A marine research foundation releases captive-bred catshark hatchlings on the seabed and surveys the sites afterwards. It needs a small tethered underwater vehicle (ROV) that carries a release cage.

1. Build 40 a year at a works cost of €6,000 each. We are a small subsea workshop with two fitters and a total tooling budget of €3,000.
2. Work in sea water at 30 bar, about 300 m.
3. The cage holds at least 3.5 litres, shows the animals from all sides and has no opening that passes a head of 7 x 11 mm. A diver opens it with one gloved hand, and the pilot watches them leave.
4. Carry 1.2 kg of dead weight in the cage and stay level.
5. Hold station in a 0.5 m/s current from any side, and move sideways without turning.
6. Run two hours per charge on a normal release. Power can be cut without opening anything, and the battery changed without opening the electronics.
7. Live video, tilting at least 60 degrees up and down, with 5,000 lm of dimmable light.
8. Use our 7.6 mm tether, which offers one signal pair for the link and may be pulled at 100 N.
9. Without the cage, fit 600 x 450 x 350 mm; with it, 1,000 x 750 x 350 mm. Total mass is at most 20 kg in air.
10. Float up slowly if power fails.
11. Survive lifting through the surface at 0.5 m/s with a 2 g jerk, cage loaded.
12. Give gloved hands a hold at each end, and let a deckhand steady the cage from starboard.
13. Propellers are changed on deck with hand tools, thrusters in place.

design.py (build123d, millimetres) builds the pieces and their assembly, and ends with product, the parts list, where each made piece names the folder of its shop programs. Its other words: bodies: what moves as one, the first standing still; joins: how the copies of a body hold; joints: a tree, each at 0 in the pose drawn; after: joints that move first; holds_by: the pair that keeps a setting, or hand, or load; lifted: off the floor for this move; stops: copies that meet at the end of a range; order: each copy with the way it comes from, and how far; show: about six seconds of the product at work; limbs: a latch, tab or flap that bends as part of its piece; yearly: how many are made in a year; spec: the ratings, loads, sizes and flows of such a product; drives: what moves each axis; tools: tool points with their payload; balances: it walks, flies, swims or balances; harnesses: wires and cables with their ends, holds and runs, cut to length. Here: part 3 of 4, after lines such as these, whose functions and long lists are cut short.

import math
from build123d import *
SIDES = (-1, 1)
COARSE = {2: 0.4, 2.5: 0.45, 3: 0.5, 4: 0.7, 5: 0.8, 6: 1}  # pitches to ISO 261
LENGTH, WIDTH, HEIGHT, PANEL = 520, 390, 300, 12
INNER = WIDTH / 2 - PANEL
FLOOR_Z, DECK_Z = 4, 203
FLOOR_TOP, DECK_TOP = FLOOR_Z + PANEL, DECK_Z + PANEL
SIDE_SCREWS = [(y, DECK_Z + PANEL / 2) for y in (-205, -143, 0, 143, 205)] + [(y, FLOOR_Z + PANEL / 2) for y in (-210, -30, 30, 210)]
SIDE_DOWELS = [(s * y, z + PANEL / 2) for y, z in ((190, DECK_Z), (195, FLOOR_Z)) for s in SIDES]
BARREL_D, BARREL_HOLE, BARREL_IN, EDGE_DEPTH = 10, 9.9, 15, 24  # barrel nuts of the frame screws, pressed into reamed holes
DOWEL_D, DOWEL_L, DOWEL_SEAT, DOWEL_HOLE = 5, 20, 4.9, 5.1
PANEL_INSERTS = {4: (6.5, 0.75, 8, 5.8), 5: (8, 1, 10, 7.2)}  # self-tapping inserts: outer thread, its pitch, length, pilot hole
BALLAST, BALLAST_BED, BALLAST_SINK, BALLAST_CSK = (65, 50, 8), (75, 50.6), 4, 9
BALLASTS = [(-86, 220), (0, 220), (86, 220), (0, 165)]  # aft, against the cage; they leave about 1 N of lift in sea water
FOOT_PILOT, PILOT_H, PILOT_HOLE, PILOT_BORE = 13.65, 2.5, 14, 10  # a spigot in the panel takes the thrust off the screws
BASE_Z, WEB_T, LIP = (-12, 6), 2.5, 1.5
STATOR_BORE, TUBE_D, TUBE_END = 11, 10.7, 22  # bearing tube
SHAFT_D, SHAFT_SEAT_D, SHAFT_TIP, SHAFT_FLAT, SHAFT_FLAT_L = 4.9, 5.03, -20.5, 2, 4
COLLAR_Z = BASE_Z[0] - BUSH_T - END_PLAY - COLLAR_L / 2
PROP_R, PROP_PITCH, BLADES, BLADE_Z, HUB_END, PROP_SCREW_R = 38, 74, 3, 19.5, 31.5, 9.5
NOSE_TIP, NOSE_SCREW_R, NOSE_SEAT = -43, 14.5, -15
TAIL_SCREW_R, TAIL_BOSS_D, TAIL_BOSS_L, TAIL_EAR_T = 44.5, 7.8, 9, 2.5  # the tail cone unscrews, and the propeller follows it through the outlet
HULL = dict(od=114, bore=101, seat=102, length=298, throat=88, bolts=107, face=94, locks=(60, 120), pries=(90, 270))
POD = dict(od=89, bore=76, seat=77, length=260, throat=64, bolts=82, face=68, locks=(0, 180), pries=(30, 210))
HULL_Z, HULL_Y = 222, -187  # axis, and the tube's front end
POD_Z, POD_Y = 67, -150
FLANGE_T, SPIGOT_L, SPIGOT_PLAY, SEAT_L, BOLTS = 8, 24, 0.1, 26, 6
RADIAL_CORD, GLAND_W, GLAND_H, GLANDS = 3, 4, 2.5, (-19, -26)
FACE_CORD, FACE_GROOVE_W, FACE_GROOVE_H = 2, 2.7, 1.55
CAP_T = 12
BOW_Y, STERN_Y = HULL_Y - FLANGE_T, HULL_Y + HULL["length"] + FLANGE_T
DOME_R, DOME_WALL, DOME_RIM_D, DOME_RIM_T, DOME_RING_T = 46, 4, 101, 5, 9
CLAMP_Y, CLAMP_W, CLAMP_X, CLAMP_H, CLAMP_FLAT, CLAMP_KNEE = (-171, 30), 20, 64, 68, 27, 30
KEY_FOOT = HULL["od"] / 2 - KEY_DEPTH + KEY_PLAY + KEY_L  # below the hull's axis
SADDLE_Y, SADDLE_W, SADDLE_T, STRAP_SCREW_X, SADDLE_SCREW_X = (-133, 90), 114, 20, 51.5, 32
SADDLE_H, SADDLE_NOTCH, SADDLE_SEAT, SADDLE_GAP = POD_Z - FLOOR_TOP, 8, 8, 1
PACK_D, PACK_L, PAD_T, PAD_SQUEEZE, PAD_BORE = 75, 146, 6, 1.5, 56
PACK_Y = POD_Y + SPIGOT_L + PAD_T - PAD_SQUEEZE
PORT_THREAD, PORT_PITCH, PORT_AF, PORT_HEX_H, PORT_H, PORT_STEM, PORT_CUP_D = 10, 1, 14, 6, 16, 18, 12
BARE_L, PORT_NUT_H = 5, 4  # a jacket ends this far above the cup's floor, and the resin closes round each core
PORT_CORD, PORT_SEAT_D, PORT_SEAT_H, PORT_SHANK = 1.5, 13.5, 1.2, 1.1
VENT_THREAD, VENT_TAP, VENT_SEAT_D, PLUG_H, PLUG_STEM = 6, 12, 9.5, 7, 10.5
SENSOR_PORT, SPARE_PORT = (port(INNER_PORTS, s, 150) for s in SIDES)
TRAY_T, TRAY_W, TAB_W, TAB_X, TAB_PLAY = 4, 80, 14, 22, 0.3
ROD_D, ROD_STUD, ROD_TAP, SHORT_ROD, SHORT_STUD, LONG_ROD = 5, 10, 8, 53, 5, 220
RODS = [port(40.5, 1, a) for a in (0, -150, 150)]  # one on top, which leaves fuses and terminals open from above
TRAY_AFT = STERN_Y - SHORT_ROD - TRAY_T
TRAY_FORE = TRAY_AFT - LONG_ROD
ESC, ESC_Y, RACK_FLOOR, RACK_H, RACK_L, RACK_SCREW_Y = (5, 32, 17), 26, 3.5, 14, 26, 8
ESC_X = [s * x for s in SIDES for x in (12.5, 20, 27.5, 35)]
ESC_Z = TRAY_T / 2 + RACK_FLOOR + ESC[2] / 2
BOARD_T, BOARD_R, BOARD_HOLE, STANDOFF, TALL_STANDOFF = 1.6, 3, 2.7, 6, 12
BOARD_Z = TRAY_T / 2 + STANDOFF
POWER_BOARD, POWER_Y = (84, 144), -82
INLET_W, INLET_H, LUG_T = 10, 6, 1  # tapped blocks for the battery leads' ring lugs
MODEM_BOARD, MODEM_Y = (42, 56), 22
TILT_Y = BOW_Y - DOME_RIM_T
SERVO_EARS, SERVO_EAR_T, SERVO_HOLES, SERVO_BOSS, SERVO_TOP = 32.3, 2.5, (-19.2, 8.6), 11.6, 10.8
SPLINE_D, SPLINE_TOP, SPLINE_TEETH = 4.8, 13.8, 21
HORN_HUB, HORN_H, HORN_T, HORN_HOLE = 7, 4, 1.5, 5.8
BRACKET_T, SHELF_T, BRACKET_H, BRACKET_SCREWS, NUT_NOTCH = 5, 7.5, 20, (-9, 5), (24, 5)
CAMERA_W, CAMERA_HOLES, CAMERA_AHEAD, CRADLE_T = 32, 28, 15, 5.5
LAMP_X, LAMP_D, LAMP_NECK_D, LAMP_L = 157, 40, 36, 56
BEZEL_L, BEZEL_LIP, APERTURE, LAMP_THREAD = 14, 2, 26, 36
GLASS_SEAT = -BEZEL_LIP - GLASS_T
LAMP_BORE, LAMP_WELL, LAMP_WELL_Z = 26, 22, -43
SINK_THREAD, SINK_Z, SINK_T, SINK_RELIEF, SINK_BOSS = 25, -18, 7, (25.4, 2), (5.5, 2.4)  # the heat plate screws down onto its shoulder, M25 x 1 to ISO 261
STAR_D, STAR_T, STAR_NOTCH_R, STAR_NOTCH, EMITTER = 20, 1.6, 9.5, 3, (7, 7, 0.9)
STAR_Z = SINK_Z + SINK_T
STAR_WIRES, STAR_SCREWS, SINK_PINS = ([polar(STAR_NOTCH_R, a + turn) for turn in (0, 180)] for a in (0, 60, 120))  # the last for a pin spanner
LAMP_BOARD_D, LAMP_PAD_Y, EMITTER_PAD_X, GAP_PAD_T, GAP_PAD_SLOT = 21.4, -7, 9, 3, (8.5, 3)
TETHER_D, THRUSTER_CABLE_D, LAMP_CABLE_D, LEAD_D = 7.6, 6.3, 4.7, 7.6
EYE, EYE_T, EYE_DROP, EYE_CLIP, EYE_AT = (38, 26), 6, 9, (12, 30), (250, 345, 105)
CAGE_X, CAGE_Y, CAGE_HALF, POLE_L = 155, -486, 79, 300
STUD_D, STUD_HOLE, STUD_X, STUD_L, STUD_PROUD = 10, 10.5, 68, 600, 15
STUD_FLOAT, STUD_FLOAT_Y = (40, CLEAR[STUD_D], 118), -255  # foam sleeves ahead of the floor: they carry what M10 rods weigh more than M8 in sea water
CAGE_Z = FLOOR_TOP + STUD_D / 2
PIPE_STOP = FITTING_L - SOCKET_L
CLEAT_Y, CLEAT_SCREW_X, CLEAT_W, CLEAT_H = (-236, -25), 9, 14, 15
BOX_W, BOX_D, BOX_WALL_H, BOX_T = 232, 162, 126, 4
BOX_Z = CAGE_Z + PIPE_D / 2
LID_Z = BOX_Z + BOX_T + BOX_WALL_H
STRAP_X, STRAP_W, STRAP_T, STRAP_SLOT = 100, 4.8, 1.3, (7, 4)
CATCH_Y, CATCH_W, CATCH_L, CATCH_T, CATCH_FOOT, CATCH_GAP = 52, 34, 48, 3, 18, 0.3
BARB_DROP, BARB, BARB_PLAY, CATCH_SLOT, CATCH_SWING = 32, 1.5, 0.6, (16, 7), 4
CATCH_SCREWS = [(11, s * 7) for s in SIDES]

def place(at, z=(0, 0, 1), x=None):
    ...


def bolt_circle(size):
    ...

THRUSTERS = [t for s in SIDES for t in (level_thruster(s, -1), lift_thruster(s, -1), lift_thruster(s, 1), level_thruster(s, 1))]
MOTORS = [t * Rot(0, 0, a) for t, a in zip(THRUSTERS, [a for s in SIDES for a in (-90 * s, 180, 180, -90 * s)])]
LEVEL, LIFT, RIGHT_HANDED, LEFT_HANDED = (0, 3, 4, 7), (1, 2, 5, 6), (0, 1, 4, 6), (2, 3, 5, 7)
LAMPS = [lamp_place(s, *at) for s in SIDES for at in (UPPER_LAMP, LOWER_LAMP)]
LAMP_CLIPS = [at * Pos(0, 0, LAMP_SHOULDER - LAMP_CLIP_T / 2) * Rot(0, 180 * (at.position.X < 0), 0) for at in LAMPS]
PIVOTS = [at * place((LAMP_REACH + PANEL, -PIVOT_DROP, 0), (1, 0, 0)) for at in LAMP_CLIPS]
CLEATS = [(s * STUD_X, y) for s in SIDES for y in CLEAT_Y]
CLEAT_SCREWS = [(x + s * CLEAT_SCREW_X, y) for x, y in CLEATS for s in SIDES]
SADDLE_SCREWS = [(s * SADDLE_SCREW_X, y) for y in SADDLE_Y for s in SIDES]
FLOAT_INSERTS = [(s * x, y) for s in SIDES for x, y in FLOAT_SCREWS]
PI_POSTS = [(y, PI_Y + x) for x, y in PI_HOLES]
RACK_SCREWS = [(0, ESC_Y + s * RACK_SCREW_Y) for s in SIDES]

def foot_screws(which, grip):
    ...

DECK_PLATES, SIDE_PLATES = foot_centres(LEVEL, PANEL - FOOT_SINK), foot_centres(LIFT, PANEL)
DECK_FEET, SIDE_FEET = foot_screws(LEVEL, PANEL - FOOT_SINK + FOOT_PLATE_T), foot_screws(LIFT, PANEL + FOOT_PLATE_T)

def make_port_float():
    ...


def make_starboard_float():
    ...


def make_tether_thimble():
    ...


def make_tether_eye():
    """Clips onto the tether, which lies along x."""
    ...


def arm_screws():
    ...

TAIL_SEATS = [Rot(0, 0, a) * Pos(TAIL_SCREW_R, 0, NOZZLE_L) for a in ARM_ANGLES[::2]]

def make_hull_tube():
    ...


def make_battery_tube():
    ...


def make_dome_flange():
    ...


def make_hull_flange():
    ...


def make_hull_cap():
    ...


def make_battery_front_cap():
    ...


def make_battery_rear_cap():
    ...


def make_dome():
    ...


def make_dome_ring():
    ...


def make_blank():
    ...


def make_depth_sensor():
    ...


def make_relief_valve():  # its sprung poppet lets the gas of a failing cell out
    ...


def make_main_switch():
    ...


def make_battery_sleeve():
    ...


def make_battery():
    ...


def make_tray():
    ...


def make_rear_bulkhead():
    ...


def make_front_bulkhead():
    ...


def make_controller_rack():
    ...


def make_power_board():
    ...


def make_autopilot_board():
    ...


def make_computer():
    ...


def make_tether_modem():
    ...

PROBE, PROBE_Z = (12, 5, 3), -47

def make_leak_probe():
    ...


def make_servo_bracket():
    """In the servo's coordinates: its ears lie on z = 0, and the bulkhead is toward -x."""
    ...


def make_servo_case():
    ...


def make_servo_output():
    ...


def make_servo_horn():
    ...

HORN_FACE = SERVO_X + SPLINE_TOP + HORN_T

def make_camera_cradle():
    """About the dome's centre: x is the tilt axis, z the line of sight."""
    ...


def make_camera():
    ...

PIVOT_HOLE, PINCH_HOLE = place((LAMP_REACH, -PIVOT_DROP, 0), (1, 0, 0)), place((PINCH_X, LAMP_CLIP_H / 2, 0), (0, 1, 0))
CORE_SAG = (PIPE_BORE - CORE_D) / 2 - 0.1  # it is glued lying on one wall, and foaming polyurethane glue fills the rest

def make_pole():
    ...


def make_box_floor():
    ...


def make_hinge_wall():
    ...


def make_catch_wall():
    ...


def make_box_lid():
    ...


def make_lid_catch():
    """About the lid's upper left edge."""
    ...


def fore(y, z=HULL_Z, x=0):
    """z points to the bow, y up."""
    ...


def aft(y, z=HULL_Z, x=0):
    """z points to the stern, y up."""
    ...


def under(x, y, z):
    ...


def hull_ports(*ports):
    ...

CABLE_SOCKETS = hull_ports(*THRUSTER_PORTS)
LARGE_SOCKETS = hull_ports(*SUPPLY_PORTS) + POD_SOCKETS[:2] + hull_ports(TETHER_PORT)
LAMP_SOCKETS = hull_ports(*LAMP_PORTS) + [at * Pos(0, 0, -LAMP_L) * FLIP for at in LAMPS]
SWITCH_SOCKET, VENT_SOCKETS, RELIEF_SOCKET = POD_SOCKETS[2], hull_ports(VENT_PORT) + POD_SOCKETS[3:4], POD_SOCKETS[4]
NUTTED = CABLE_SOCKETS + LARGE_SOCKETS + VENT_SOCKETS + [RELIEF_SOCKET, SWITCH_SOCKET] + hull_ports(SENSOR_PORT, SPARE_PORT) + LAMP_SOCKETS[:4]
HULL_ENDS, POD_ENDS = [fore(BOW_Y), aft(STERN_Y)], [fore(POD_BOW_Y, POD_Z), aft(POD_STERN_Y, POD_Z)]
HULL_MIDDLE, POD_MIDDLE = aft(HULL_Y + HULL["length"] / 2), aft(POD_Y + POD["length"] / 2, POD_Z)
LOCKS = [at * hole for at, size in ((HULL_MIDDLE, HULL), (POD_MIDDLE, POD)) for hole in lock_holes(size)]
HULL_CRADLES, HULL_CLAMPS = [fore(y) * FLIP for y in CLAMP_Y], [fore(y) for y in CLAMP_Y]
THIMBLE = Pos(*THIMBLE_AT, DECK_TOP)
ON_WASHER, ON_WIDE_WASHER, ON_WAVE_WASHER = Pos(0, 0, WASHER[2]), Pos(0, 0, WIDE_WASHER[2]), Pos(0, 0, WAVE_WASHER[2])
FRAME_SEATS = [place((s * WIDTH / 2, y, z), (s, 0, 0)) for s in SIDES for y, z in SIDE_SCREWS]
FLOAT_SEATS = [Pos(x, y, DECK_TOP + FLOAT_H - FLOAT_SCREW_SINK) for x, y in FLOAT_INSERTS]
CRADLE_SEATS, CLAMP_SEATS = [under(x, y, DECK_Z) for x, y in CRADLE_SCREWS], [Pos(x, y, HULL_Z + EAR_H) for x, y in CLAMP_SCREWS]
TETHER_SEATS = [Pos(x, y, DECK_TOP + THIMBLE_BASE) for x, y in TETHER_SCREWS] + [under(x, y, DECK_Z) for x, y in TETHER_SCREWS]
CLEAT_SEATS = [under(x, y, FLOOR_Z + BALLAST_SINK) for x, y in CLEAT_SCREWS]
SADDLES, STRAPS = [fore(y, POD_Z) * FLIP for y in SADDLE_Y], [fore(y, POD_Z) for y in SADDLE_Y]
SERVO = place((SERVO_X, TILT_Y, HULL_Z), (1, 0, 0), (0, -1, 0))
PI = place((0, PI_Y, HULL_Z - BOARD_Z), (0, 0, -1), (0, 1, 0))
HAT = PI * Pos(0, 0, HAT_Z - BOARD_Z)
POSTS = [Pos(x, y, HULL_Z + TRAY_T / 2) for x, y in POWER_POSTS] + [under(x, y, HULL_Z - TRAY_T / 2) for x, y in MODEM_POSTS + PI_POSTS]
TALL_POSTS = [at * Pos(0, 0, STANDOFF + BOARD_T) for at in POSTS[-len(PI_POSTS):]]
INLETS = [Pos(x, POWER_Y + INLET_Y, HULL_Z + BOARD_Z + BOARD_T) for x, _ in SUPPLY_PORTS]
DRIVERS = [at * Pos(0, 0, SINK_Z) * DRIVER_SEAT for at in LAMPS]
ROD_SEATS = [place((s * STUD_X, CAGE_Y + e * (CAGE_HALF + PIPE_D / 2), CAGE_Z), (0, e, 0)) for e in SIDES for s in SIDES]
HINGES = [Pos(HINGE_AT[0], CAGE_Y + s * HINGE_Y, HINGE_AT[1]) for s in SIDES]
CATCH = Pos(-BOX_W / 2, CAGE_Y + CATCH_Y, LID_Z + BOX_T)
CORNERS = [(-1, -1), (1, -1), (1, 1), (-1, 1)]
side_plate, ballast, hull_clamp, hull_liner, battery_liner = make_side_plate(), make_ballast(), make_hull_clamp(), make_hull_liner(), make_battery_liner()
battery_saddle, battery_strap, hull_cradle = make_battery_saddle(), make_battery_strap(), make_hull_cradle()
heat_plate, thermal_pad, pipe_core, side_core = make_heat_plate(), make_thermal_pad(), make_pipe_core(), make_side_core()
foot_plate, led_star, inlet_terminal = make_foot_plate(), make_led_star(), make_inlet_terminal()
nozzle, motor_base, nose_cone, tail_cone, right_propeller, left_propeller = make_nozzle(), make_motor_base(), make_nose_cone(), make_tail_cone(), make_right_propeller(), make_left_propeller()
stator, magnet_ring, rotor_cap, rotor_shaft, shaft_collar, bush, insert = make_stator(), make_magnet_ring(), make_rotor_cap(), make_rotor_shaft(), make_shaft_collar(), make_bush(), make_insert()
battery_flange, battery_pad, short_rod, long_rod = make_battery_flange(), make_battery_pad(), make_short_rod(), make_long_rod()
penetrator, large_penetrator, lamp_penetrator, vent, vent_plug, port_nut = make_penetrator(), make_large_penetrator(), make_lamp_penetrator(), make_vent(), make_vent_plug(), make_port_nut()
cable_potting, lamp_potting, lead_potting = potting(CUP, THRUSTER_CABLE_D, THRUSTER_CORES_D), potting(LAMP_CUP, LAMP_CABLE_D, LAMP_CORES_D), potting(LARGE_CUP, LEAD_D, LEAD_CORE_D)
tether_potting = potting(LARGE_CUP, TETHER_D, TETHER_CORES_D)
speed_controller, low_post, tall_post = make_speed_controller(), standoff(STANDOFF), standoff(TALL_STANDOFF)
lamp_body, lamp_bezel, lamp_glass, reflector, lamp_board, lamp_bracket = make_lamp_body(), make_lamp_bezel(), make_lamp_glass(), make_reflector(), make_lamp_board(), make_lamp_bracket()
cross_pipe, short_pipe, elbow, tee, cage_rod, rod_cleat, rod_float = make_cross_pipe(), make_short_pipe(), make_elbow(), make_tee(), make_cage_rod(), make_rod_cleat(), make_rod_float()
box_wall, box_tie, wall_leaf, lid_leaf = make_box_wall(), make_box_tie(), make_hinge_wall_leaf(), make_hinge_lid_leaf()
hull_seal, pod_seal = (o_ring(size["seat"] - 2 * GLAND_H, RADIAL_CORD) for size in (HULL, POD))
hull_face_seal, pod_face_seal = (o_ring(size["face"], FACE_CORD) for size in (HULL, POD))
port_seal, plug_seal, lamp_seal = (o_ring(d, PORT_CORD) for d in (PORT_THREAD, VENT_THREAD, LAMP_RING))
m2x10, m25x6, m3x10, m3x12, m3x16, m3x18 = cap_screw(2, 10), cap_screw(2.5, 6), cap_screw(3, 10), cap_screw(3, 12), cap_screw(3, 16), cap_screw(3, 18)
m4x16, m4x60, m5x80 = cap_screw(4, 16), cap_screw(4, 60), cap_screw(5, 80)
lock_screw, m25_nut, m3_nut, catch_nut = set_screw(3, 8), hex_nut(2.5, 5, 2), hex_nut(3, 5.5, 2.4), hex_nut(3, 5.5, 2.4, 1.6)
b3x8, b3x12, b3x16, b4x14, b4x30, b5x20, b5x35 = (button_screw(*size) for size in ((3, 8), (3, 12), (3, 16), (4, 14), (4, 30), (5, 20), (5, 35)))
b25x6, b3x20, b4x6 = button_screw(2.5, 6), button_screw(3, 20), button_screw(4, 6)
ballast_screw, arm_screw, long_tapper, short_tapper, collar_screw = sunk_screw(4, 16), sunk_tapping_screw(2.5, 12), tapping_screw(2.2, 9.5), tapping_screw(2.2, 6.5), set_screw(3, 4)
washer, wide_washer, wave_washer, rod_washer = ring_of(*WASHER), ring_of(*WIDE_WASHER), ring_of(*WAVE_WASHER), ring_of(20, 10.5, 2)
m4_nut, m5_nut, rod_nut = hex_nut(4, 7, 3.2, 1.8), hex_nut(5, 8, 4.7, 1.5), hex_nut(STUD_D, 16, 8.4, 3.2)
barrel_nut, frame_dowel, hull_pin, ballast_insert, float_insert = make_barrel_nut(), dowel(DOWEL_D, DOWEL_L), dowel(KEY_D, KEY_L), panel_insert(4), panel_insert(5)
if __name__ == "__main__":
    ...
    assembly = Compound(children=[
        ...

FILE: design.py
        *[Pos(s * (INNER - BARREL_IN), y, z) * barrel_nut for s in SIDES for y, z in SIDE_SCREWS],  # Barrel nut
        *[at * wide_washer for at in FRAME_SEATS],  # Frame washer
        *[at * ON_WIDE_WASHER * b5x35 for at in FRAME_SEATS],  # Frame screw
        *[Pos(x, y, FLOOR_TOP) * ballast_insert for x, y in BALLASTS],  # Ballast insert
        *[under(x, y, FLOOR_Z + BALLAST_SINK - BALLAST[2]) * ballast for x, y in BALLASTS],  # Ballast
        *[under(x, y, FLOOR_Z + BALLAST_SINK - BALLAST[2]) * ballast_screw for x, y in BALLASTS],  # Ballast screw
        Pos(0, 0, DECK_TOP) * make_starboard_float(),  # Starboard float-1
        Pos(0, 0, DECK_TOP) * make_port_float(),  # Port float-1
        *[Pos(x, y, DECK_TOP) * float_insert for x, y in FLOAT_INSERTS],  # Float insert
        *[at * wide_washer for at in FLOAT_SEATS],  # Float washer
        *[at * ON_WIDE_WASHER * m5x80 for at in FLOAT_SEATS],  # Float screw
        *[at * hull_cradle for at in HULL_CRADLES],  # Hull cradle
        *[at * wide_washer for at in CRADLE_SEATS],  # Cradle washer
        *[at * ON_WIDE_WASHER * b5x20 for at in CRADLE_SEATS],  # Cradle screw
        Pos(0, CLAMP_Y[1], HULL_Z - KEY_FOOT) * hull_pin,  # Hull pin-1
        *[at * hull_clamp for at in HULL_CLAMPS],  # Hull clamp
        *[at * hull_liner for at in HULL_CRADLES + HULL_CLAMPS],  # Hull liner
        *[at * washer for at in CLAMP_SEATS],  # Clamp washer
        *[at * ON_WASHER * b4x14 for at in CLAMP_SEATS],  # Clamp screw
        *[at * battery_saddle for at in SADDLES],  # Battery saddle
        *[at * battery_strap for at in STRAPS],  # Battery strap
        *[at * battery_liner for at in SADDLES + STRAPS],  # Battery liner
        *[under(x, y, FLOOR_Z + BALLAST_SINK) * m4x16 for x, y in SADDLE_SCREWS],  # Saddle screw
        *[Pos(s * STRAP_SCREW_X, y, POD_Z + SADDLE_H) * m4x60 for y in SADDLE_Y for s in SIDES],  # Strap screw
        THIMBLE * make_tether_thimble(),  # Tether thimble-1
        *[at * wide_washer for at in TETHER_SEATS],  # Tether washer
        *[at * ON_WIDE_WASHER * b5x35 for at in TETHER_SEATS[:2]],  # Tether screw
        *[at * ON_WIDE_WASHER * m5_nut for at in TETHER_SEATS[2:]],  # Tether nut
        Pos(*EYE_AT) * make_tether_eye(),  # Tether eye-1

        *[at * nozzle for at in THRUSTERS],  # Nozzle
        *[at * insert for at in foot_screws(range(8), 0)],  # Foot insert
        *[at * foot_plate for at in DECK_PLATES + SIDE_PLATES],  # Foot plate
        *[at * b3x16 for at in DECK_FEET],  # Foot screw
        *[at * b3x20 for at in SIDE_FEET],  # Long foot screw
        *[at * tail_cone for at in THRUSTERS],  # Tail cone
        *[at * seat * insert for at in THRUSTERS for seat in TAIL_SEATS],  # Tail insert
        *[at * seat * Pos(0, 0, TAIL_EAR_T) * b3x8 for at in THRUSTERS for seat in TAIL_SEATS],  # Tail screw
        *[at * motor_base for at in MOTORS],  # Motor base
        *[at * arm * arm_screw for at in MOTORS for arm in arm_screws()],  # Arm screw
        *[at * stator for at in MOTORS],  # Stator
        *[at * seat * bush for at in MOTORS for seat in (under(0, 0, BASE_Z[0]), Pos(0, 0, TUBE_END))],  # Bush
        *[at * magnet_ring for at in MOTORS],  # Magnet ring
        *[at * rotor_cap for at in MOTORS],  # Rotor cap
        *[at * rotor_shaft for at in MOTORS],  # Rotor shaft
        *[at * under(0, 0, COLLAR_Z) * shaft_collar for at in MOTORS],  # Shaft collar
        *[at * place((SHAFT_FLAT + 4, 0, COLLAR_Z), (1, 0, 0)) * collar_screw for at in MOTORS],  # Collar screw
        *[MOTORS[k] * right_propeller for k in RIGHT_HANDED],  # Right propeller
        *[MOTORS[k] * left_propeller for k in LEFT_HANDED],  # Left propeller
        *[at * Pos(s * PROP_SCREW_R, 0, HUB_END) * b3x8 for at in MOTORS for s in SIDES],  # Propeller screw
        *[at * nose_cone for at in MOTORS],  # Nose cone
        *[at * under(0, s * NOSE_SCREW_R, NOSE_SEAT) * long_tapper for at in MOTORS for s in SIDES],  # Nose screw

        HULL_MIDDLE * make_hull_tube(),  # Hull tube-1
        HULL_ENDS[0] * make_dome_flange(),  # Dome flange-1
        HULL_ENDS[1] * make_hull_flange(),  # Hull flange-1
        *[at * Pos(0, 0, z) * hull_seal for at in HULL_ENDS for z in GLANDS],  # Hull seal
        *[at * Pos(0, 0, -FACE_GROOVE_H / 2) * hull_face_seal for at in HULL_ENDS],  # Hull face seal
        fore(TILT_Y) * make_dome(),  # Dome-1
        fore(BOW_Y) * make_dome_ring(),  # Dome ring-1
        aft(STERN_Y) * make_hull_cap(),  # Hull cap-1
        POD_MIDDLE * make_battery_tube(),  # Battery tube-1
        *[at * battery_flange for at in POD_ENDS],  # Battery flange
        *[at * Pos(0, 0, z) * pod_seal for at in POD_ENDS for z in GLANDS],  # Battery seal
        *[at * Pos(0, 0, -FACE_GROOVE_H / 2) * pod_face_seal for at in POD_ENDS],  # Battery face seal
        POD_ENDS[0] * make_battery_front_cap(),  # Battery front cap-1
        POD_ENDS[1] * make_battery_rear_cap(),  # Battery rear cap-1

        *[HULL_ENDS[0] * Pos(x, y, DOME_RING_T) * m3x16 for x, y in bolt_circle(HULL)],  # Flange screw
        *[at * Pos(x, y, CAP_T) * m3x18 for at, size in zip([HULL_ENDS[1], *POD_ENDS], (HULL, POD, POD)) for x, y in bolt_circle(size)],  # Cap screw
        *[at * lock_screw for at in LOCKS],  # Lock screw
        aft(PACK_Y, POD_Z) * make_battery(),  # Battery-1
        *[aft(y, POD_Z) * battery_pad for y in (PACK_Y - PAD_T, PACK_Y + PACK_L)],  # Battery pad
        aft(PACK_Y + PACK_L + PAD_T - PAD_SQUEEZE, POD_Z) * make_battery_sleeve(),  # Battery sleeve-1
        *[at * penetrator for at in CABLE_SOCKETS],  # Penetrator
        *[at * large_penetrator for at in LARGE_SOCKETS],  # Large penetrator
        *[at * lamp_penetrator for at in LAMP_SOCKETS],  # Lamp penetrator
        *[at * cable_potting for at in CABLE_SOCKETS],  # Cable potting
        *[at * lead_potting for at in LARGE_SOCKETS[:4]],  # Lead potting
        LARGE_SOCKETS[4] * tether_potting,  # Tether potting-1
        *[at * lamp_potting for at in LAMP_SOCKETS],  # Lamp potting
        RELIEF_SOCKET * make_relief_valve(),  # Relief valve-1
        SWITCH_SOCKET * make_main_switch(),  # Main switch-1
        *[at * vent for at in VENT_SOCKETS],  # Vent
        *[at * Pos(0, 0, PORT_H) * vent_plug for at in VENT_SOCKETS],  # Vent plug
        *[at * Pos(0, 0, PORT_H - PORT_SEAT_H / 2) * plug_seal for at in VENT_SOCKETS],  # Plug seal
        hull_ports(SENSOR_PORT)[0] * make_depth_sensor(),  # Depth sensor-1
        hull_ports(SPARE_PORT)[0] * make_blank(),  # Blank-1
        *[at * Pos(0, 0, -PORT_SEAT_H / 2) * port_seal for at in NUTTED + LAMP_SOCKETS[4:]],  # Port seal
        *[at * Pos(0, 0, -CAP_T - PORT_NUT_H) * port_nut for at in NUTTED],  # Port nut

        *[fore(STERN_Y, HULL_Z + up, across) * short_rod for across, up in RODS],  # Short rod
        *[fore(TRAY_AFT, HULL_Z + up, across) * long_rod for across, up in RODS],  # Long rod
        *[fore(TRAY_FORE - TRAY_T, HULL_Z + up, across) * m3x10 for across, up in RODS],  # Bulkhead screw
        aft(TRAY_AFT) * make_rear_bulkhead(),  # Rear bulkhead-1
        fore(TRAY_FORE) * make_front_bulkhead(),  # Front bulkhead-1
        Pos(0, 0, HULL_Z - TRAY_T / 2) * make_tray(),  # Tray-1
        Pos(0, ESC_Y, HULL_Z + TRAY_T / 2) * make_controller_rack(),  # Controller rack-1
        *[Pos(x, y, HULL_Z + TRAY_T / 2 + RACK_FLOOR) * b3x12 for x, y in RACK_SCREWS],  # Rack screw
        *[under(x, y, HULL_Z - TRAY_T / 2) * m3_nut for x, y in RACK_SCREWS],  # Rack nut
        *[Pos(x, ESC_Y, HULL_Z + ESC_Z) * speed_controller for x in ESC_X],  # Speed controller
        *[at * low_post for at in POSTS],  # Standoff
        *[at * under(0, 0, -TRAY_T) * m25_nut for at in POSTS],  # Standoff nut
        *[at * tall_post for at in TALL_POSTS],  # Tall standoff
        *[at * Pos(0, 0, STANDOFF + BOARD_T) * m25x6 for at in POSTS[:-len(PI_POSTS)]],  # Board screw
        *[at * Pos(0, 0, TALL_STANDOFF + BOARD_T) * m25x6 for at in TALL_POSTS],  # Board screw
        Pos(0, POWER_Y, HULL_Z + BOARD_Z) * make_power_board(),  # Power board-1
        *[at * inlet_terminal for at in INLETS],  # Inlet terminal
        *[at * Pos(0, 0, INLET_H + LUG_T) * b4x6 for at in INLETS],  # Inlet screw
        PI * make_computer(),  # Computer-1
        HAT * make_autopilot_board(),  # Autopilot board-1
        Pos(0, MODEM_Y, HULL_Z - BOARD_Z) * Rot(0, 180, 0) * make_tether_modem(),  # Tether modem-1
        aft(TRAY_AFT + TRAY_T, HULL_Z + PROBE_Z) * make_leak_probe(),  # Leak probe-1
        SERVO * make_servo_bracket(),  # Servo bracket-1
        *[fore(TRAY_FORE - TRAY_T - BRACKET_T, x=x) * m3x12 for x in BRACKET_SCREWS],  # Bracket screw
        *[aft(TRAY_FORE, x=x) * m3_nut for x in BRACKET_SCREWS],  # Bracket nut
        SERVO * make_servo_case(),  # Servo case-1
        SERVO * make_servo_output(),  # Servo output-1
        SERVO * make_servo_horn(),  # Servo horn-1
        SERVO * under(HORN_HOLE, 0, SPLINE_TOP) * short_tapper,  # Horn screw-1
        fore(TILT_Y) * make_camera_cradle(),  # Camera cradle-1
        fore(TILT_Y - CAMERA_AHEAD) * make_camera(),  # Camera-1
        *[SERVO * Pos(x, 0, SERVO_EAR_T) * long_tapper for x in SERVO_HOLES],  # Servo screw
        place((HORN_FACE + CRADLE_T, TILT_Y, HULL_Z), (1, 0, 0)) * m2x10,  # Spline screw-1
        *[fore(TILT_Y - CAMERA_AHEAD - BOARD_T) * Pos(a * CAMERA_HOLES / 2, b * CAMERA_HOLES / 2) * short_tapper for a, b in CORNERS],  # Camera screw

        *[at * lamp_body for at in LAMPS],  # Lamp body
        *[at * lamp_bezel for at in LAMPS],  # Lamp bezel
        *[at * Pos(0, 0, GLASS_SEAT) * lamp_glass for at in LAMPS],  # Lamp glass
        *[at * Pos(0, 0, GLASS_SEAT - PORT_SEAT_H / 2) * lamp_seal for at in LAMPS],  # Lamp seal
        *[at * Pos(0, 0, SINK_Z) * heat_plate for at in LAMPS],  # Heat plate
        *[at * Pos(0, 0, -GAP_PAD_T) * thermal_pad for at in DRIVERS],  # Thermal pad
        *[at * lamp_board for at in DRIVERS],  # Lamp board
        *[at * Pos(0, 0, BOARD_T) * b25x6 for at in DRIVERS],  # Driver screw
        *[at * Pos(0, 0, STAR_Z) * led_star for at in LAMPS],  # LED star
        *[at * Pos(x, y, STAR_Z + STAR_T) * b25x6 for at in LAMPS for x, y in STAR_SCREWS],  # Star screw
        *[at * Pos(0, 0, STAR_Z + STAR_T) * reflector for at in LAMPS],  # Reflector
        *[at * lamp_bracket for at in LAMP_CLIPS],  # Lamp bracket
        *[at * PINCH_HOLE * m3x12 for at in LAMP_CLIPS],  # Pinch screw
        *[at * wide_washer for at in PIVOTS],  # Pivot washer
        *[at * ON_WIDE_WASHER * wave_washer for at in PIVOTS],  # Wave washer
        *[at * ON_WIDE_WASHER * ON_WAVE_WASHER * b5x20 for at in PIVOTS],  # Pivot screw

        *[Pos(0, CAGE_Y + e * CAGE_HALF, CAGE_Z) * Rot(0, 90, 0) * cross_pipe for e in SIDES],  # Cross pipe
        *[Pos(0, CAGE_Y + e * (CAGE_HALF + CORE_SAG), CAGE_Z) * Rot(0, 90, 0) * pipe_core for e in SIDES],  # Pipe core
        *[aft(CAGE_Y, CAGE_Z - CORE_SAG, s * CAGE_X) * side_core for s in SIDES],  # Side core
        place((-CAGE_X - CAGE_HALF, CAGE_Y, CAGE_Z - CORE_SAG), (-1, 0, 0)) * side_core,  # Side core-3
        *[Pos(s * CAGE_X, CAGE_Y + e * CAGE_HALF, CAGE_Z) * Rot(0, 0, 90 * k) * elbow for k, (s, e) in enumerate(CORNERS)],  # Elbow
        *[place((s * CAGE_X, CAGE_Y + e * PIPE_STOP, CAGE_Z), (0, e, 0)) * short_pipe for s, e in CORNERS],  # Short pipe
        *[place((s * CAGE_X, CAGE_Y, CAGE_Z), x=(s, 0, 0)) * tee for s in SIDES],  # Tee
        place((-CAGE_X - PIPE_STOP, CAGE_Y, CAGE_Z), (-1, 0, 0)) * make_pole(),  # Pole-1
        *[at * Pos(0, 0, STUD_PROUD) * cage_rod for at in ROD_SEATS[:2]],  # Cage rod
        *[fore(STUD_FLOAT_Y, CAGE_Z, s * STUD_X) * rod_float for s in SIDES],  # Rod float
        *[at * rod_washer for at in ROD_SEATS],  # Rod washer
        *[at * Pos(0, 0, 2) * rod_nut for at in ROD_SEATS],  # Rod nut
        *[Pos(x, y, CAGE_Z) * rod_cleat for x, y in CLEATS],  # Rod cleat
        *[Pos(x, y, FLOOR_TOP + CLEAT_H) * b4x30 for x, y in CLEAT_SCREWS],  # Cleat screw
        *[at * washer for at in CLEAT_SEATS],  # Cleat washer
        *[at * ON_WASHER * m4_nut for at in CLEAT_SEATS],  # Cleat nut
        Pos(0, CAGE_Y, BOX_Z) * make_box_floor(),  # Box floor-1
        *[at * box_wall for at in (aft(CAGE_Y - BOX_D / 2, BOX_Z + BOX_T), fore(CAGE_Y + BOX_D / 2, BOX_Z + BOX_T))],  # Box wall
        place((-BOX_W / 2, CAGE_Y, BOX_Z + BOX_T), (1, 0, 0), (0, 1, 0)) * make_catch_wall(),  # Catch wall-1
        place((BOX_W / 2 - BOX_T, CAGE_Y, BOX_Z + BOX_T), (1, 0, 0), (0, 1, 0)) * make_hinge_wall(),  # Hinge wall-1
        Pos(0, CAGE_Y, LID_Z) * make_box_lid(),  # Box lid-1
        CATCH * make_lid_catch(),  # Lid catch-1
        *[CATCH * Pos(x, y, CATCH_T) * b3x12 for x, y in CATCH_SCREWS],  # Catch screw
        *[CATCH * under(x, y, -BOX_T) * catch_nut for x, y in CATCH_SCREWS],  # Catch nut
        *[at * wall_leaf for at in HINGES],  # Hinge wall leaf
        *[at * lid_leaf for at in HINGES],  # Hinge lid leaf
        *[place((s * STRAP_X, CAGE_Y + e * CAGE_HALF, CAGE_Z), x=(-e, 0, 0)) * box_tie for s, e in CORNERS],  # Box tie
    ])


# ---------------------------------------------------------------- pieces

ALU, STEEL = "aluminium 6061-T6", "stainless steel 316"
BLACK, WHITE, ANODISED, RED, GREY, YELLOW = "black plastic", "white plastic", "#1c1c20 anodised", "#b3201c anodised", "#9a9cab plastic", "#f2cf12 paint"
MADE = [
    ("HDPE", WHITE, ["Side plate", "Floor"]),
    ("HDPE", BLACK, ["Deck"]),
    ("foam", YELLOW, ["Starboard float", "Port float", "Rod float"]),  # rigid closed-cell PVC foam of 250 kg/m3, for 300 m
    ("foam", "dark grey foam", ["Pipe core", "Side core"]),  # the floats' rigid grade
    (ALU, "aluminium", ["Heat plate"]),
    ("silicone", "grey rubber", ["Thermal pad"]),  # soft ceramic-filled gap pad of 3 W/m K
    (STEEL, "stainless steel", ["Ballast", "Rotor shaft", "Shaft collar", "Foot plate"]),
    (ALU, ANODISED, ["Hull cradle", "Hull clamp", "Hull tube", "Dome flange", "Hull flange", "Dome ring", "Hull cap", "Battery tube", "Battery flange", "Battery front cap", "Battery rear cap", "Rotor cap", "Lamp body", "Lamp bezel", "Lamp bracket", "Lamp penetrator"]),
    (ALU, RED, ["Penetrator", "Large penetrator", "Vent", "Vent plug", "Blank", "Port nut"]),
    (ALU, "aluminium", ["Short rod", "Long rod"]),
    ("PVC", BLACK, ["Battery saddle", "Battery strap"]),
    ("ABS", BLACK, ["Tray", "Rear bulkhead", "Front bulkhead"]),
    ("PA12", BLACK, ["Nozzle", "Motor base", "Nose cone", "Tail cone", "Right propeller", "Left propeller", "Tether thimble", "Tether eye", "Controller rack", "Servo bracket", "Camera cradle"]),
    ("PA12", WHITE, ["Rod cleat", "Lid catch"]),
    ("rubber EPDM", "black rubber", ["Hull liner", "Battery liner"]),
    ("foam", "dark grey foam", ["Battery pad"]),
    ("PVC", GREY, ["Cross pipe", "Short pipe", "Pole", "Battery sleeve"]),
    ("acrylic", "clear", ["Box floor", "Box wall", "Catch wall", "Hinge wall", "Box lid"]),
    ("FR4", "green plastic", ["Power board", "Autopilot board"]),
    ("FR4", WHITE, ["Lamp board"]),
]
# Machine screws run in metal threads and have a nylon locking patch or a locking nut; in aluminium they are set with jointing paste. The cage rods are A4-80.
# The arm screw is a countersunk thread-forming screw for plastics
FASTENERS = {
    "Frame screw": "ISO7380 M5x35", "Ballast screw": "ISO10642 M4x16", "Float screw": "ISO4762 M5x80", "Clamp screw": "ISO7380 M4x14", "Cradle screw": "ISO7380 M5x20",
    "Saddle screw": "ISO4762 M4x16", "Strap screw": "ISO4762 M4x60", "Tether screw": "ISO7380 M5x35", "Foot screw": "ISO7380 M3x16", "Arm screw": "WOOD 2.5x12",
    "Collar screw": "ISO4026 M3x4", "Propeller screw": "ISO7380 M3x8", "Nose screw": "TAPPING 2.2x9.5", "Flange screw": "ISO4762 M3x16", "Bulkhead screw": "ISO4762 M3x10",
    "Rack screw": "ISO7380 M3x12", "Board screw": "ISO4762 M2.5x6", "Bracket screw": "ISO4762 M3x12", "Spline screw": "ISO4762 M2x10", "Servo screw": "TAPPING 2.2x9.5", "Camera screw": "TAPPING 2.2x6.5",
    "Pinch screw": "ISO4762 M3x12", "Pivot screw": "ISO7380 M5x20", "Cleat screw": "ISO7380 M4x30", "Cage rod": "ROD M10x600", "Rod washer": "ISO7089 M10", "Rod nut": "ISO7040 M10",
    "Cap screw": "ISO4762 M3x18", "Lock screw": "ISO4026 M3x8", "Horn screw": "TAPPING 2.2x6.5", "Catch screw": "ISO7380 M3x12",
    "Catch nut": "ISO10511 M3", "Rack nut": "ISO4032 M3", "Bracket nut": "ISO4032 M3", "Standoff nut": "ISO4032 M2.5", "Cleat nut": "ISO10511 M4", "Tether nut": "ISO7040 M5",
    "Clamp washer": "ISO7089 M4", "Cleat washer": "ISO7089 M4", "Wave washer": "DIN137 M5", "Frame dowel": "ISO2338 5x20",
    "Long foot screw": "ISO7380 M3x20", "Tail screw": "ISO7380 M3x8", "Inlet screw": "ISO7380 M4x6", "Star screw": "ISO7380 M2.5x6", "Driver screw": "ISO7380 M2.5x6",
}
SEALS = {"Hull seal": "97x3", "Hull face seal": "94x2", "Battery seal": "72x3", "Battery face seal": "68x2", "Port seal": "10x1.5", "Plug seal": "6x1.5", "Lamp seal": "28x1.5"}


def unit(name, material, finish, grams, *threads):
    return {"bought": name, "material": material, "finish": finish, "grams": grams} | ({"threads": list(threads)} if threads else {})


def thread(male, d, pitch, start, end):
    return {"male": male, "d": d, "pitch": pitch, "from": [0, 0, start], "to": [0, 0, end]}


MOTOR_NAME = "frameless brushless outrunner motor 35 mm, 9 teeth, 12 magnets, potted for sea water, 16 V 350 W"
SERVO_NAME, HINGE_NAME = "hobby servo micro 13 g, metal gears, 0.18 N m", "acrylic hinge 30 mm"
PORT_MALE = thread(True, PORT_THREAD, PORT_PITCH, -2 * PORT_PITCH - PORT_SHANK, -PORT_STEM)
pieces = {name: {"folder": name.lower().replace(" ", "_"), "material": material, "finish": finish} for material, finish, names in MADE for name in names}
pieces |= {name: {"bought": size, "material": STEEL, "finish": "stainless steel"} for name, size in FASTENERS.items()}
pieces |= {name: {"bought": f"ORING {size}", "material": "rubber NBR"} for name, size in SEALS.items()}
pieces |= {name: unit(f"male-female hexagon standoff M2.5 x {length} + 6, 5 across flats, brass", "brass", "brass", grams, thread(True, 2.5, 0.45, 0, -6), thread(False, 2.5, 0.45, length, length - 5))
           for name, length, grams in (("Standoff", STANDOFF, 1.15), ("Tall standoff", TALL_STANDOFF, 2.24))}
# Potting is bought as a liquid, and takes its shape in the penetrator's cup
pieces |= {name: unit(f"marine epoxy potting compound, poured round a {d} mm cable", "epoxy", BLACK, grams)
           for name, d, grams in (("Cable potting", THRUSTER_CABLE_D, 0.8), ("Tether potting", TETHER_D, 2.3), ("Lamp potting", LAMP_CABLE_D, 0.9), ("Lead potting", LEAD_D, 1.5))}
pieces |= {f"{name} washer": unit("large washer M5, 5.3 x 15 x 1.2, ISO 7093, A4", STEEL, "stainless steel", 1.5) for name in ("Frame", "Float", "Cradle", "Tether", "Pivot")}
for name, d, grams in (("Ballast insert", 4, 1.3), ("Float insert", 5, 2.4)):
    outside, pitch, length, _ = PANEL_INSERTS[d]
    pieces[name] = unit(f"self-tapping threaded insert M{d}, {outside} x {length}, A4", STEEL, "stainless steel", grams, thread(True, outside, -pitch, 0, -length), thread(False, d, COARSE[d], 0, -length))
pieces |= {
    "Foot insert": {"bought": "INSERT M3x6"},
    "Tail insert": {"bought": "INSERT M3x6"},
    "Main switch": unit("rotary bulkhead switch for subsea housings, M10 x 1, 30 bar, 26 V 5 A, with lead and plug", ALU, RED, 14, PORT_MALE),
    "Inlet terminal": unit("high-current board terminal, tapped M4, 10 x 10, tinned brass, 85 A", "brass", "tin", 4.5, thread(False, 4, COARSE[4], INLET_H, 0.5)),
    "LED star": unit("white LED XHP70 with a flat top, 12 V 12 W, 1500 lm, on a 20 mm copper-core star with leads", "copper", WHITE, 4.5),
    "Barrel nut": unit("cross dowel barrel nut M5, 10 x 12, A4", STEEL, "stainless steel", 6.2, {"male": False, "d": 5, "pitch": COARSE[5], "from": [-BARREL_D / 2, 0, 0], "to": [BARREL_D / 2, 0, 0]}),
    "Hull pin": unit("acetal dowel pin 4 x 10", "POM", BLACK, 0.18),
    "Dome": unit("optical dome 92 mm for a 4 inch housing, formed and annealed acrylic, 4 mm wall, 101 mm flange, 30 bar", "acrylic", "clear", 73),
    "Relief valve": unit("pressure relief valve for subsea housings, M10 x 1, opens outward at 0.7 bar", ALU, RED, 8, PORT_MALE),
    "Stator": unit(MOTOR_NAME, "electrical steel and copper in epoxy", "#1f5c3a plastic", 62),
    "Magnet ring": unit(MOTOR_NAME, "steel and NdFeB in epoxy", "dark grey paint", 40),
    "Bush": unit("flanged plain bush 5 x 7 x 5, flange 11, acetal for use under water", "POM with solid lubricant", "dark grey plastic", 0.22),
    "Battery": unit("lithium-ion battery 4S 14.8 V 18 Ah with protection board, on-off input, thermistor, 60 A fuse, XT90 lead and pull strap", "cells in a PVC sleeve", "blue plastic", 1150),
    "Depth sensor": unit("pressure and temperature sensor 30 bar, I2C 3.3 V, M10 x 1", ALU, RED, 9, PORT_MALE),
    "Speed controller": unit("brushless speed controller 30 A, 7 to 26 V, reversing, sensorless", "FR4 in shrink sleeve", "blue plastic", 9),
    "Computer": unit("Raspberry Pi 3 B single-board computer, 5 V 7 W", "FR4", "green plastic", 42),
    "Tether modem": unit("Ethernet to one-pair power-line modem, 7 to 28 V 3 W", "FR4", "blue plastic", 30),
    "Leak probe": unit("leak probe with sponge tip and lead, self-adhesive", "FR4", WHITE, 1),
    "Servo case": unit(SERVO_NAME, "pa6, glass-filled", BLACK, 12.7),
    "Servo output": unit(SERVO_NAME, "brass", "brass", 0.69, thread(False, 2, 0.4, SPLINE_TOP, SPLINE_TOP - 4)),
    "Servo horn": unit("single-arm horn for a 4.8 mm spline of 21 teeth", "pa6, glass-filled", BLACK, 0.18),
    "Camera": unit("USB camera module 1080p, 32 x 32, 110 degree lens, 5 V 1 W", "FR4 and glass", BLACK, 14),
    "Lamp glass": unit("toughened glass disc 33 x 4", "glass", "clear", 8),
    "Reflector": unit("shallow flood reflector 26 mm, self-adhesive", "PC", "chrome", 0.4),
    "Elbow": unit("PVC-U elbow 90 degrees, 32 mm sockets", "PVC", GREY, 42),
    "Tee": unit("PVC-U tee, 32 mm sockets", "PVC", GREY, 62),
    "Hinge wall leaf": unit(HINGE_NAME, "acrylic", "clear", 3),
    "Hinge lid leaf": unit(HINGE_NAME, "acrylic", "clear", 3),
    "Box tie": unit("cable tie 4.8 x 200, nylon, 220 N", "pa66", BLACK, 1.45) | {"flexible": True},
}
for name in ("Penetrator", "Large penetrator", "Lamp penetrator", "Blank"):
    pieces[name]["threads"] = [PORT_MALE]
pieces["Vent"]["threads"] = [PORT_MALE, thread(False, VENT_THREAD, 1, PORT_H - PORT_SEAT_H, PORT_H - VENT_TAP)]
pieces["Vent plug"]["threads"] = [thread(True, VENT_THREAD, 1, -2 - PORT_SHANK, -PLUG_STEM)]
pieces["Port nut"]["threads"] = [thread(False, PORT_THREAD, PORT_PITCH, 0, PORT_NUT_H)]
pieces["Lamp body"]["threads"] = [thread(True, LAMP_THREAD, 1, GLASS_SEAT, 1.5 - BEZEL_L), thread(False, PORT_THREAD, PORT_PITCH, PORT_SEAT_H - LAMP_L, LAMP_WELL_Z),
                                  thread(False, SINK_THREAD, 1, STAR_Z, SINK_Z + SINK_RELIEF[1])]
pieces["Heat plate"]["threads"] = [thread(True, SINK_THREAD, 1, 0, SINK_T)]
pieces["Lamp bezel"]["threads"] = [thread(False, LAMP_THREAD, 1, -BEZEL_L, GLASS_SEAT)]
for name, length, stud in (("Short rod", SHORT_ROD, SHORT_STUD), ("Long rod", LONG_ROD, ROD_STUD)):
    pieces[name]["threads"] = [thread(True, 3, 0.5, -1, -stud), thread(False, 3, 0.5, length, length - ROD_TAP)]


# ---------------------------------------------------------------- joins and order of assembly


def copies(name, first, last=None):
    """copies("Pin", 3) is the first three; copies("Pin", 3, 5) the third to the fifth."""
    return [f"{name}-{n}" for n in (range(first, last + 1) if last else range(1, first + 1))]


def share(name, k, each):
    """The copies of that piece in the k-th of several like units."""
    return copies(name, each * k + 1, each * (k + 1))


def point(at, x=0, y=0, z=0):
    return [round(v, 3) for v in (at * Pos(x, y, z)).position]


def way(at, x=0, y=0, z=1):
    return [round(v, 6) for v in (at * Pos(x, y, z)).position - at.position]


def put(what, origin=None, travel=40):
    return {"put": [what] if isinstance(what, str) else what} | ({"from": origin, "travel": travel} if origin else {})


def group(name, steps, origin=None, travel=40):
    return [{"group": name, "steps": steps}, put(f"@{name}", origin, travel)]


ABOVE, BELOW, BOW, STERN, PORT, STARBOARD = [0, 0, 1], [0, 0, -1], [0, -1, 0], [0, 1, 0], [1, 0, 0], [-1, 0, 0]
ROTORS = [f"{side} {which}" for side in ("starboard", "port") for which in ("bow thruster", "fore lift", "aft lift", "stern thruster")]
PROPELLERS = {k: f"{name}-{n + 1}" for name, which in (("Right propeller", RIGHT_HANDED), ("Left propeller", LEFT_HANDED)) for n, k in enumerate(which)}
FITTINGS = [*copies("Penetrator", 8), *copies("Large penetrator", 5), *copies("Vent", 2), "Relief valve-1", "Main switch-1", "Depth sensor-1", "Blank-1", *copies("Lamp penetrator", 8)]  # in the order of their seals and nuts
POD_FITTINGS = [*copies("Large penetrator", 3, 4), "Vent-2", "Relief valve-1", "Main switch-1"]
POTTINGS = dict(zip([name for name in FITTINGS if "penetrator" in name.lower()], [*copies("Cable potting", 8), *copies("Lead potting", 4), "Tether potting-1", *copies("Lamp potting", 8)]))
HULL_FITTINGS = [name for name in FITTINGS[:len(NUTTED)] if name not in POD_FITTINGS]


def poured(name):
    """On the bench, with the cup upright and its cable in it."""
    return {"put": [POTTINGS[name]], "in_place": "poured"}


def in_edge(name, places, z, sides=SIDES):
    """The copies in the side edges of the panel at that height."""
    every = [(s, height) for s in SIDES for _, height in places]
    return [f"{name}-{n}" for n, (s, height) in enumerate(every, 1) if s in sides and height == z + PANEL / 2]


def panel_steps(name, z):
    return [put(name), *[put(in_edge("Frame dowel", SIDE_DOWELS, z, [s]), [s, 0, 0]) for s in SIDES], put(in_edge("Barrel nut", SIDE_SCREWS, z), ABOVE)]


def edge_steps(z, side):
    return [put(in_edge(name, SIDE_SCREWS, z, [side]), [side, 0, 0]) for name in ("Frame washer", "Frame screw")]


def lock_steps(first, last):
    return [put(f"Lock screw-{n}", way(LOCKS[n - 1]), 12) for n in range(first, last + 1)]


def thruster_steps(k):
    n, tail, nose = k + 1, way(MOTORS[k]), way(MOTORS[k], z=-1)
    rotor = [put(f"Rotor cap-{n}"), put(f"Rotor shaft-{n}", tail, 60), put(f"Magnet ring-{n}", nose, 60)]
    duct = [put(f"Nozzle-{n}"), put(share("Foot insert", k, 4), way(THRUSTERS[k], 1, 0, 0), 15), put(share("Tail insert", k, 2), tail, 15)]
    return [
        put(f"Motor base-{n}"), put(f"Stator-{n}", tail), put(f"Bush-{2 * n - 1}", nose, 15), put(f"Bush-{2 * n}", tail, 15),
        *group(f"rotor {n}", rotor, tail, 60),
        put(f"Shaft collar-{n}", nose, 20), put(f"Collar screw-{n}", way(MOTORS[k], 1, 0, 0), 20),
        put(f"Nose cone-{n}", nose, 20), put(share("Nose screw", k, 2), nose),
        *group(f"duct {n}", duct, tail, 60),
        *[put(name, way(MOTORS[k] * at), 20) for name, at in zip(share("Arm screw", k, 4), arm_screws())],
        put(PROPELLERS[k], tail), put(share("Propeller screw", k, 2), tail, 15), put(f"Tail cone-{n}", tail, 15), put(share("Tail screw", k, 2), tail, 15),
    ]


def lift_steps(k):
    """Down its well, then outboard onto its spigot."""
    name = f"thruster {k + 1}"
    return [{"group": name, "steps": thruster_steps(k)}, {"put": [f"@{name}"], "path": [way(THRUSTERS[k], -PILOT_H - 0.2, 0, 0), [0, 0, 150]]}]


def lamp_steps(k):
    """The cable turns freely with the heat plate: its penetrator follows, and is potted last."""
    n, front, back = k + 1, way(LAMPS[k]), way(LAMPS[k], z=-1)
    engine = [put(f"Lamp board-{n}"), put(f"Thermal pad-{n}", front, 15), put(f"Heat plate-{n}", front, 15), put(f"Driver screw-{n}", back, 15), put(f"LED star-{n}", front, 15), put(share("Star screw", k, 2), front, 15)]
    return [
        put(f"Lamp body-{n}"), *group(f"light engine {n}", engine, front, 25), put(f"Port seal-{len(NUTTED) + n}", back, 10), put(f"Lamp penetrator-{n + 4}", back, 25),
        *[put(f"{name}-{n}", front, 25) for name in ("Reflector", "Lamp seal", "Lamp glass", "Lamp bezel")],
        poured(f"Lamp penetrator-{n + 4}"), put(f"Lamp bracket-{n}", back, 60), put(f"Pinch screw-{n}", way(LAMPS[k], 0, 1, 0), 25),
    ]


def hang_lamps(starboard, port_side):
    return [step for n, side in ((starboard, STARBOARD), (port_side, PORT)) for step in (put(f"@lamp {n}", BOW, 90), *(put(f"{name}-{n}", side) for name in ("Pivot washer", "Wave washer", "Pivot screw")))]


def port_steps(fittings, vent):
    """Penetrators come potted on their cables. Bullets, crimp contacts and narrow lugs pass port and nut, so each comes out again with its cable."""
    numbers = [FITTINGS.index(name) + 1 for name in fittings]
    return [put([f"Port seal-{n}" for n in numbers], STERN, 10), put([name for name in fittings if name not in POTTINGS], STERN, 25),
            *[put(f"@potted {name}", STERN, 25) for name in fittings if name in POTTINGS], put([f"Port nut-{n}" for n in numbers], BOW, 15),
            put(f"Plug seal-{vent}", STERN, 10), put(f"Vent plug-{vent}", STERN, 15)]


def flange_steps(name, housing, end):
    outward = (BOW, STERN)[end]
    return [put(name), {"put": share(f"{housing} seal", end, 2), "in_place": "opened"}, put(f"{housing} face seal-{end + 1}", outward, 10)]


potting_steps = [{"group": f"potted {name}", "steps": [put(name), poured(name)]} for name in HULL_FITTINGS + POD_FITTINGS if name in POTTINGS]
battery_cap_steps = [put("Battery rear cap-1"), *port_steps(POD_FITTINGS, 2), *group("battery flange", flange_steps("Battery flange-2", "Battery", 1), BOW), put(share("Cap screw", 2, BOLTS), STERN)]
battery_steps = [
    put("Battery tube-1"), put("Battery pad-1", BOW),
    *group("battery front", [*flange_steps("Battery flange-1", "Battery", 0), put("Battery front cap-1", BOW), put(share("Cap screw", 1, BOLTS), BOW)], BOW), *lock_steps(5, 6),
]
# The pack goes in last of all, as before each dive. It is plugged with the main switch off, while the rear cap hangs behind the tube.
pack_steps = [put("Battery-1", STERN, POD["length"]), put("Battery pad-2", STERN, 100), put("Battery sleeve-1", STERN, 100), put("@battery rear", STERN), *lock_steps(7, 8)]
tray_steps = [
    put("Tray-1"), put(copies("Standoff", 6), ABOVE), put(copies("Standoff", 7, 14), BELOW), put(copies("Standoff nut", 6), BELOW), put(copies("Standoff nut", 7, 14), ABOVE),
    put("Controller rack-1", ABOVE), put(copies("Rack screw", 2), ABOVE), put(copies("Rack nut", 2), BELOW),
    *group("power board", [put("Power board-1"), put(copies("Inlet terminal", 2), ABOVE)], ABOVE), put(copies("Board screw", 6), ABOVE),
    put(["Tether modem-1", "Computer-1"], BELOW), put(copies("Tall standoff", 4), BELOW), put("Autopilot board-1", BELOW), put(copies("Board screw", 7, 14), BELOW),
]
camera_steps = [
    put("Servo bracket-1"), put("Front bulkhead-1", STERN), put(copies("Bracket screw", 2), BOW), put(copies("Bracket nut", 2), STERN),
    put(["Servo case-1", "Servo output-1"], PORT), put(copies("Servo screw", 2), PORT),
    *group("cradle", [put("Camera cradle-1"), put("Servo horn-1", STARBOARD), put("Horn screw-1", STARBOARD)], PORT), put("Spline screw-1", PORT), put("Camera-1", BOW), put(copies("Camera screw", 4), BOW),
]
core_steps = [
    put("Hull cap-1"), *port_steps(HULL_FITTINGS, 1), put(copies("Short rod", len(RODS)), BOW),
    *group("rear flange", flange_steps("Hull flange-1", "Hull", 1), BOW, 70), put(share("Cap screw", 0, BOLTS), STERN),
    put("Rear bulkhead-1", BOW), put("Leak probe-1", STERN, 10), *group("tray", tray_steps, BOW), *[put(name, ABOVE) for name in copies("Speed controller", 8)], put(copies("Long rod", len(RODS)), BOW),
    *group("camera", camera_steps, BOW), put(copies("Bulkhead screw", len(RODS)), BOW), put(copies("Inlet screw", 2), ABOVE),
]
dome_steps = [*flange_steps("Dome flange-1", "Hull", 0), put("Dome-1", BOW), put("Dome ring-1", BOW, 60), put(copies("Flange screw", BOLTS), BOW), put("Hull tube-1", STERN), *lock_steps(1, 2)]
# The hull is plugged up and closed in its open cradles, on packing this high and with all cables untied. The tube slides on from the bow, and comes off the same way for service.
HULL_LIFT = 15
hull_steps = [*group("core", core_steps), *group("tube and dome", dome_steps, BOW, 360), *lock_steps(3, 4)]
box_steps = [
    put("Box floor-1"), put(copies("Box wall", 2), ABOVE), put("Catch wall-1", STARBOARD), put("Hinge wall-1", PORT),
    {"group": "lid", "steps": [put("Box lid-1"), put("Lid catch-1", STARBOARD), put(copies("Catch screw", 2), ABOVE), put(copies("Catch nut", 2), BELOW)]},
    {"put": ["@lid"], "path": [[-BARB - 1, 0, 0], [0, 0, 2 * CATCH_L]]},
    *[put([f"Hinge wall leaf-{n}", f"Hinge lid leaf-{n}"], [1, 0, 1]) for n in (1, 2)],
]

cage_steps = [
    put("Cross pipe-1"), put("Pipe core-1", PORT, 2 * CAGE_X), put("Elbow-1", STARBOARD), put("Elbow-2", PORT), put(copies("Short pipe", 2), STERN), put(copies("Tee", 2), STERN), put(copies("Short pipe", 3, 4), STERN),
    put(copies("Side core", 2), STERN, 2 * CAGE_HALF),
    *group("rear pipe", [put("Cross pipe-2"), put("Pipe core-2", PORT, 2 * CAGE_X), put("Elbow-3", PORT), put("Elbow-4", STARBOARD)], STERN),
    *group("pole", [put("Pole-1"), put("Side core-3", PORT, 2 * CAGE_HALF)], STARBOARD), *group("box", box_steps, ABOVE), {"put": copies("Box tie", 4), "in_place": "tied"},
]
deck_steps = [
    *panel_steps("Deck-1", DECK_Z), put(copies("Float insert", 6), ABOVE),
    put(copies("Hull cradle", 2), ABOVE, 90), put(copies("Cradle washer", 4), BELOW), put(copies("Cradle screw", 4), BELOW), put("Hull pin-1", ABOVE), put(copies("Hull liner", 2), ABOVE, 70),
    put("Tether thimble-1", ABOVE), put(copies("Tether washer", 2), ABOVE), put(copies("Tether screw", 2), ABOVE, 70), put(copies("Tether washer", 3, 4), BELOW), put(copies("Tether nut", 2), BELOW),
    *[step for k in LEVEL for step in group(f"thruster {k + 1}", thruster_steps(k), BELOW)], put(copies("Foot plate", 4), ABOVE), put(copies("Foot screw", 16), ABOVE),
]
order = [
    *panel_steps("Floor-1", FLOOR_Z), put(copies("Ballast insert", len(BALLASTS)), ABOVE), put(copies("Ballast", len(BALLASTS)), BELOW), put(copies("Ballast screw", len(BALLASTS)), BELOW),
    put(copies("Battery saddle", 2), ABOVE), put(copies("Saddle screw", 4), BELOW), put(copies("Battery liner", 2), ABOVE, 70),
    *group("battery housing", battery_steps, ABOVE, 70), put(copies("Battery liner", 3, 4), ABOVE, 70), put(copies("Battery strap", 2), ABOVE, 70), put(copies("Strap screw", 4), ABOVE, 70),
    put(copies("Cage rod", 2), ABOVE), put(copies("Rod cleat", 4), ABOVE), put(copies("Cleat screw", 8), ABOVE), put(copies("Cleat washer", 8), BELOW), put(copies("Cleat nut", 8), BELOW), put(copies("Rod float", 2), BOW, 350),
    put("Side plate-1", STARBOARD), *edge_steps(FLOOR_Z, -1), {"group": "deck", "steps": deck_steps}, {"put": ["@deck"], "path": [[DOWEL_L, 0, 0], [0, 0, 220]]}, *edge_steps(DECK_Z, -1),
    put("Side plate-2", PORT), *edge_steps(FLOOR_Z, 1), *edge_steps(DECK_Z, 1),
    *[step for k in LIFT for step in lift_steps(k)],
    *[put(names, side) for k, side in enumerate((STARBOARD, PORT)) for names in (share("Foot plate", k + 2, 2), share("Long foot screw", k, 8))],
    *[{"group": f"lamp {k + 1}", "steps": lamp_steps(k)} for k in range(4)], *hang_lamps(2, 4),
    *potting_steps, {"group": "battery rear", "steps": battery_cap_steps}, *group("hull", hull_steps, ABOVE, HULL_LIFT),
    put(copies("Hull liner", 3, 4), ABOVE, 70), put(copies("Hull clamp", 2), ABOVE, 70), put(copies("Clamp washer", 8), ABOVE), put(copies("Clamp screw", 8), ABOVE), put("Tether eye-1", BELOW),
    put(["Starboard float-1", "Port float-1"], ABOVE, 100), put(copies("Float washer", 6), ABOVE), put(copies("Float screw", 6), ABOVE, 90), *hang_lamps(1, 3),
    put(copies("Rod nut", 3, 4), BOW, 230), put(copies("Rod washer", 3, 4), BOW, 230), *group("cage", cage_steps, BOW, 230), put(copies("Rod washer", 2), BOW), put(copies("Rod nut", 2), BOW),
    *pack_steps,
]
joins = [
    *[[f"{a}-{n}", f"{b}-{n}", how] for n in range(1, 9) for a, b, how in (("Stator", "Motor base", "glue"), ("Magnet ring", "Rotor cap", "glue"), ("Rotor shaft", "Rotor cap", "press"))],
    *[[name, f"Motor base-{k + 1}", "press"] for k in range(8) for name in share("Bush", k, 2)],
    *[[name, f"Nozzle-{k + 1}", "press"] for k in range(8) for name in share("Foot insert", k, 4) + share("Tail insert", k, 2)],  # knurled and set with heat
    *[[name, "Controller rack-1", "glue"] for name in copies("Speed controller", 8)],  # double-sided tape
    *[[name, panel, "press"] for panel, z in (("Deck-1", DECK_Z), ("Floor-1", FLOOR_Z)) for name in in_edge("Frame dowel", SIDE_DOWELS, z) + in_edge("Barrel nut", SIDE_SCREWS, z)],
    ["Hull pin-1", "Hull cradle-2", "press"], *[[name, "Power board-1", "solder"] for name in copies("Inlet terminal", 2)],
    *[[a, b, "glue"] for a, b in zip(copies("Hull liner", 4), copies("Hull cradle", 2) + copies("Hull clamp", 2))],
    *[[a, b, "glue"] for a, b in zip(copies("Battery liner", 4), copies("Battery saddle", 2) + copies("Battery strap", 2))],
    *[[f"Lamp bracket-{n}", f"Lamp body-{n}", "clamp"] for n in range(1, 5)],
    *[[plug, cup, "glue"] for cup, plug in POTTINGS.items()],
    ["Leak probe-1", "Rear bulkhead-1", "glue"], *[[f"Reflector-{n}", f"LED star-{n}", "glue"] for n in range(1, 5)],  # self-adhesive
    *[[f"Pipe core-{n}", f"Cross pipe-{n}", "glue"] for n in (1, 2)], *[[f"Side core-{n}", f"Short pipe-{n}", "glue"] for n in (1, 2)], ["Side core-3", "Pole-1", "glue"],
    *[[f"Rod float-{n}", f"Cage rod-{n}", "glue"] for n in (1, 2)],
    *[[f"Short pipe-{n}", other, "glue"] for n, tee_number in zip(range(1, 5), (1, 2, 2, 1)) for other in (f"Elbow-{n}", f"Tee-{tee_number}")],
    *[[f"Elbow-{n}", f"Cross pipe-{(n + 1) // 2}", "glue"] for n in range(1, 5)], ["Pole-1", "Tee-1", "glue"],
    *[[wall, "Box floor-1", "glue"] for wall in ("Box wall-1", "Box wall-2", "Catch wall-1", "Hinge wall-1")],
    *[[wall, end, "glue"] for wall in copies("Box wall", 2) for end in ("Catch wall-1", "Hinge wall-1")],
    *[[f"Hinge {leaf} leaf-{n}", panel, "glue"] for n in (1, 2) for leaf, panel in (("wall", "Hinge wall-1"), ("lid", "Box lid-1"))],
    *[[f"Box tie-{n}", other, "tie"] for n in range(1, 5) for other in ("Box floor-1", f"Cross pipe-{(n + 1) // 2}")],
]

# ---------------------------------------------------------------- wiring

VOLTS = 14.8
LAMP_NETS, EMITTER_NETS = ("VLAMP1", "VLAMP2"), (("CATHODE", "black"), ("ANODE", "red"))
FIVE_VOLT_NETS = ["+5V", "GND", "+5V_SERVO", "GND"]
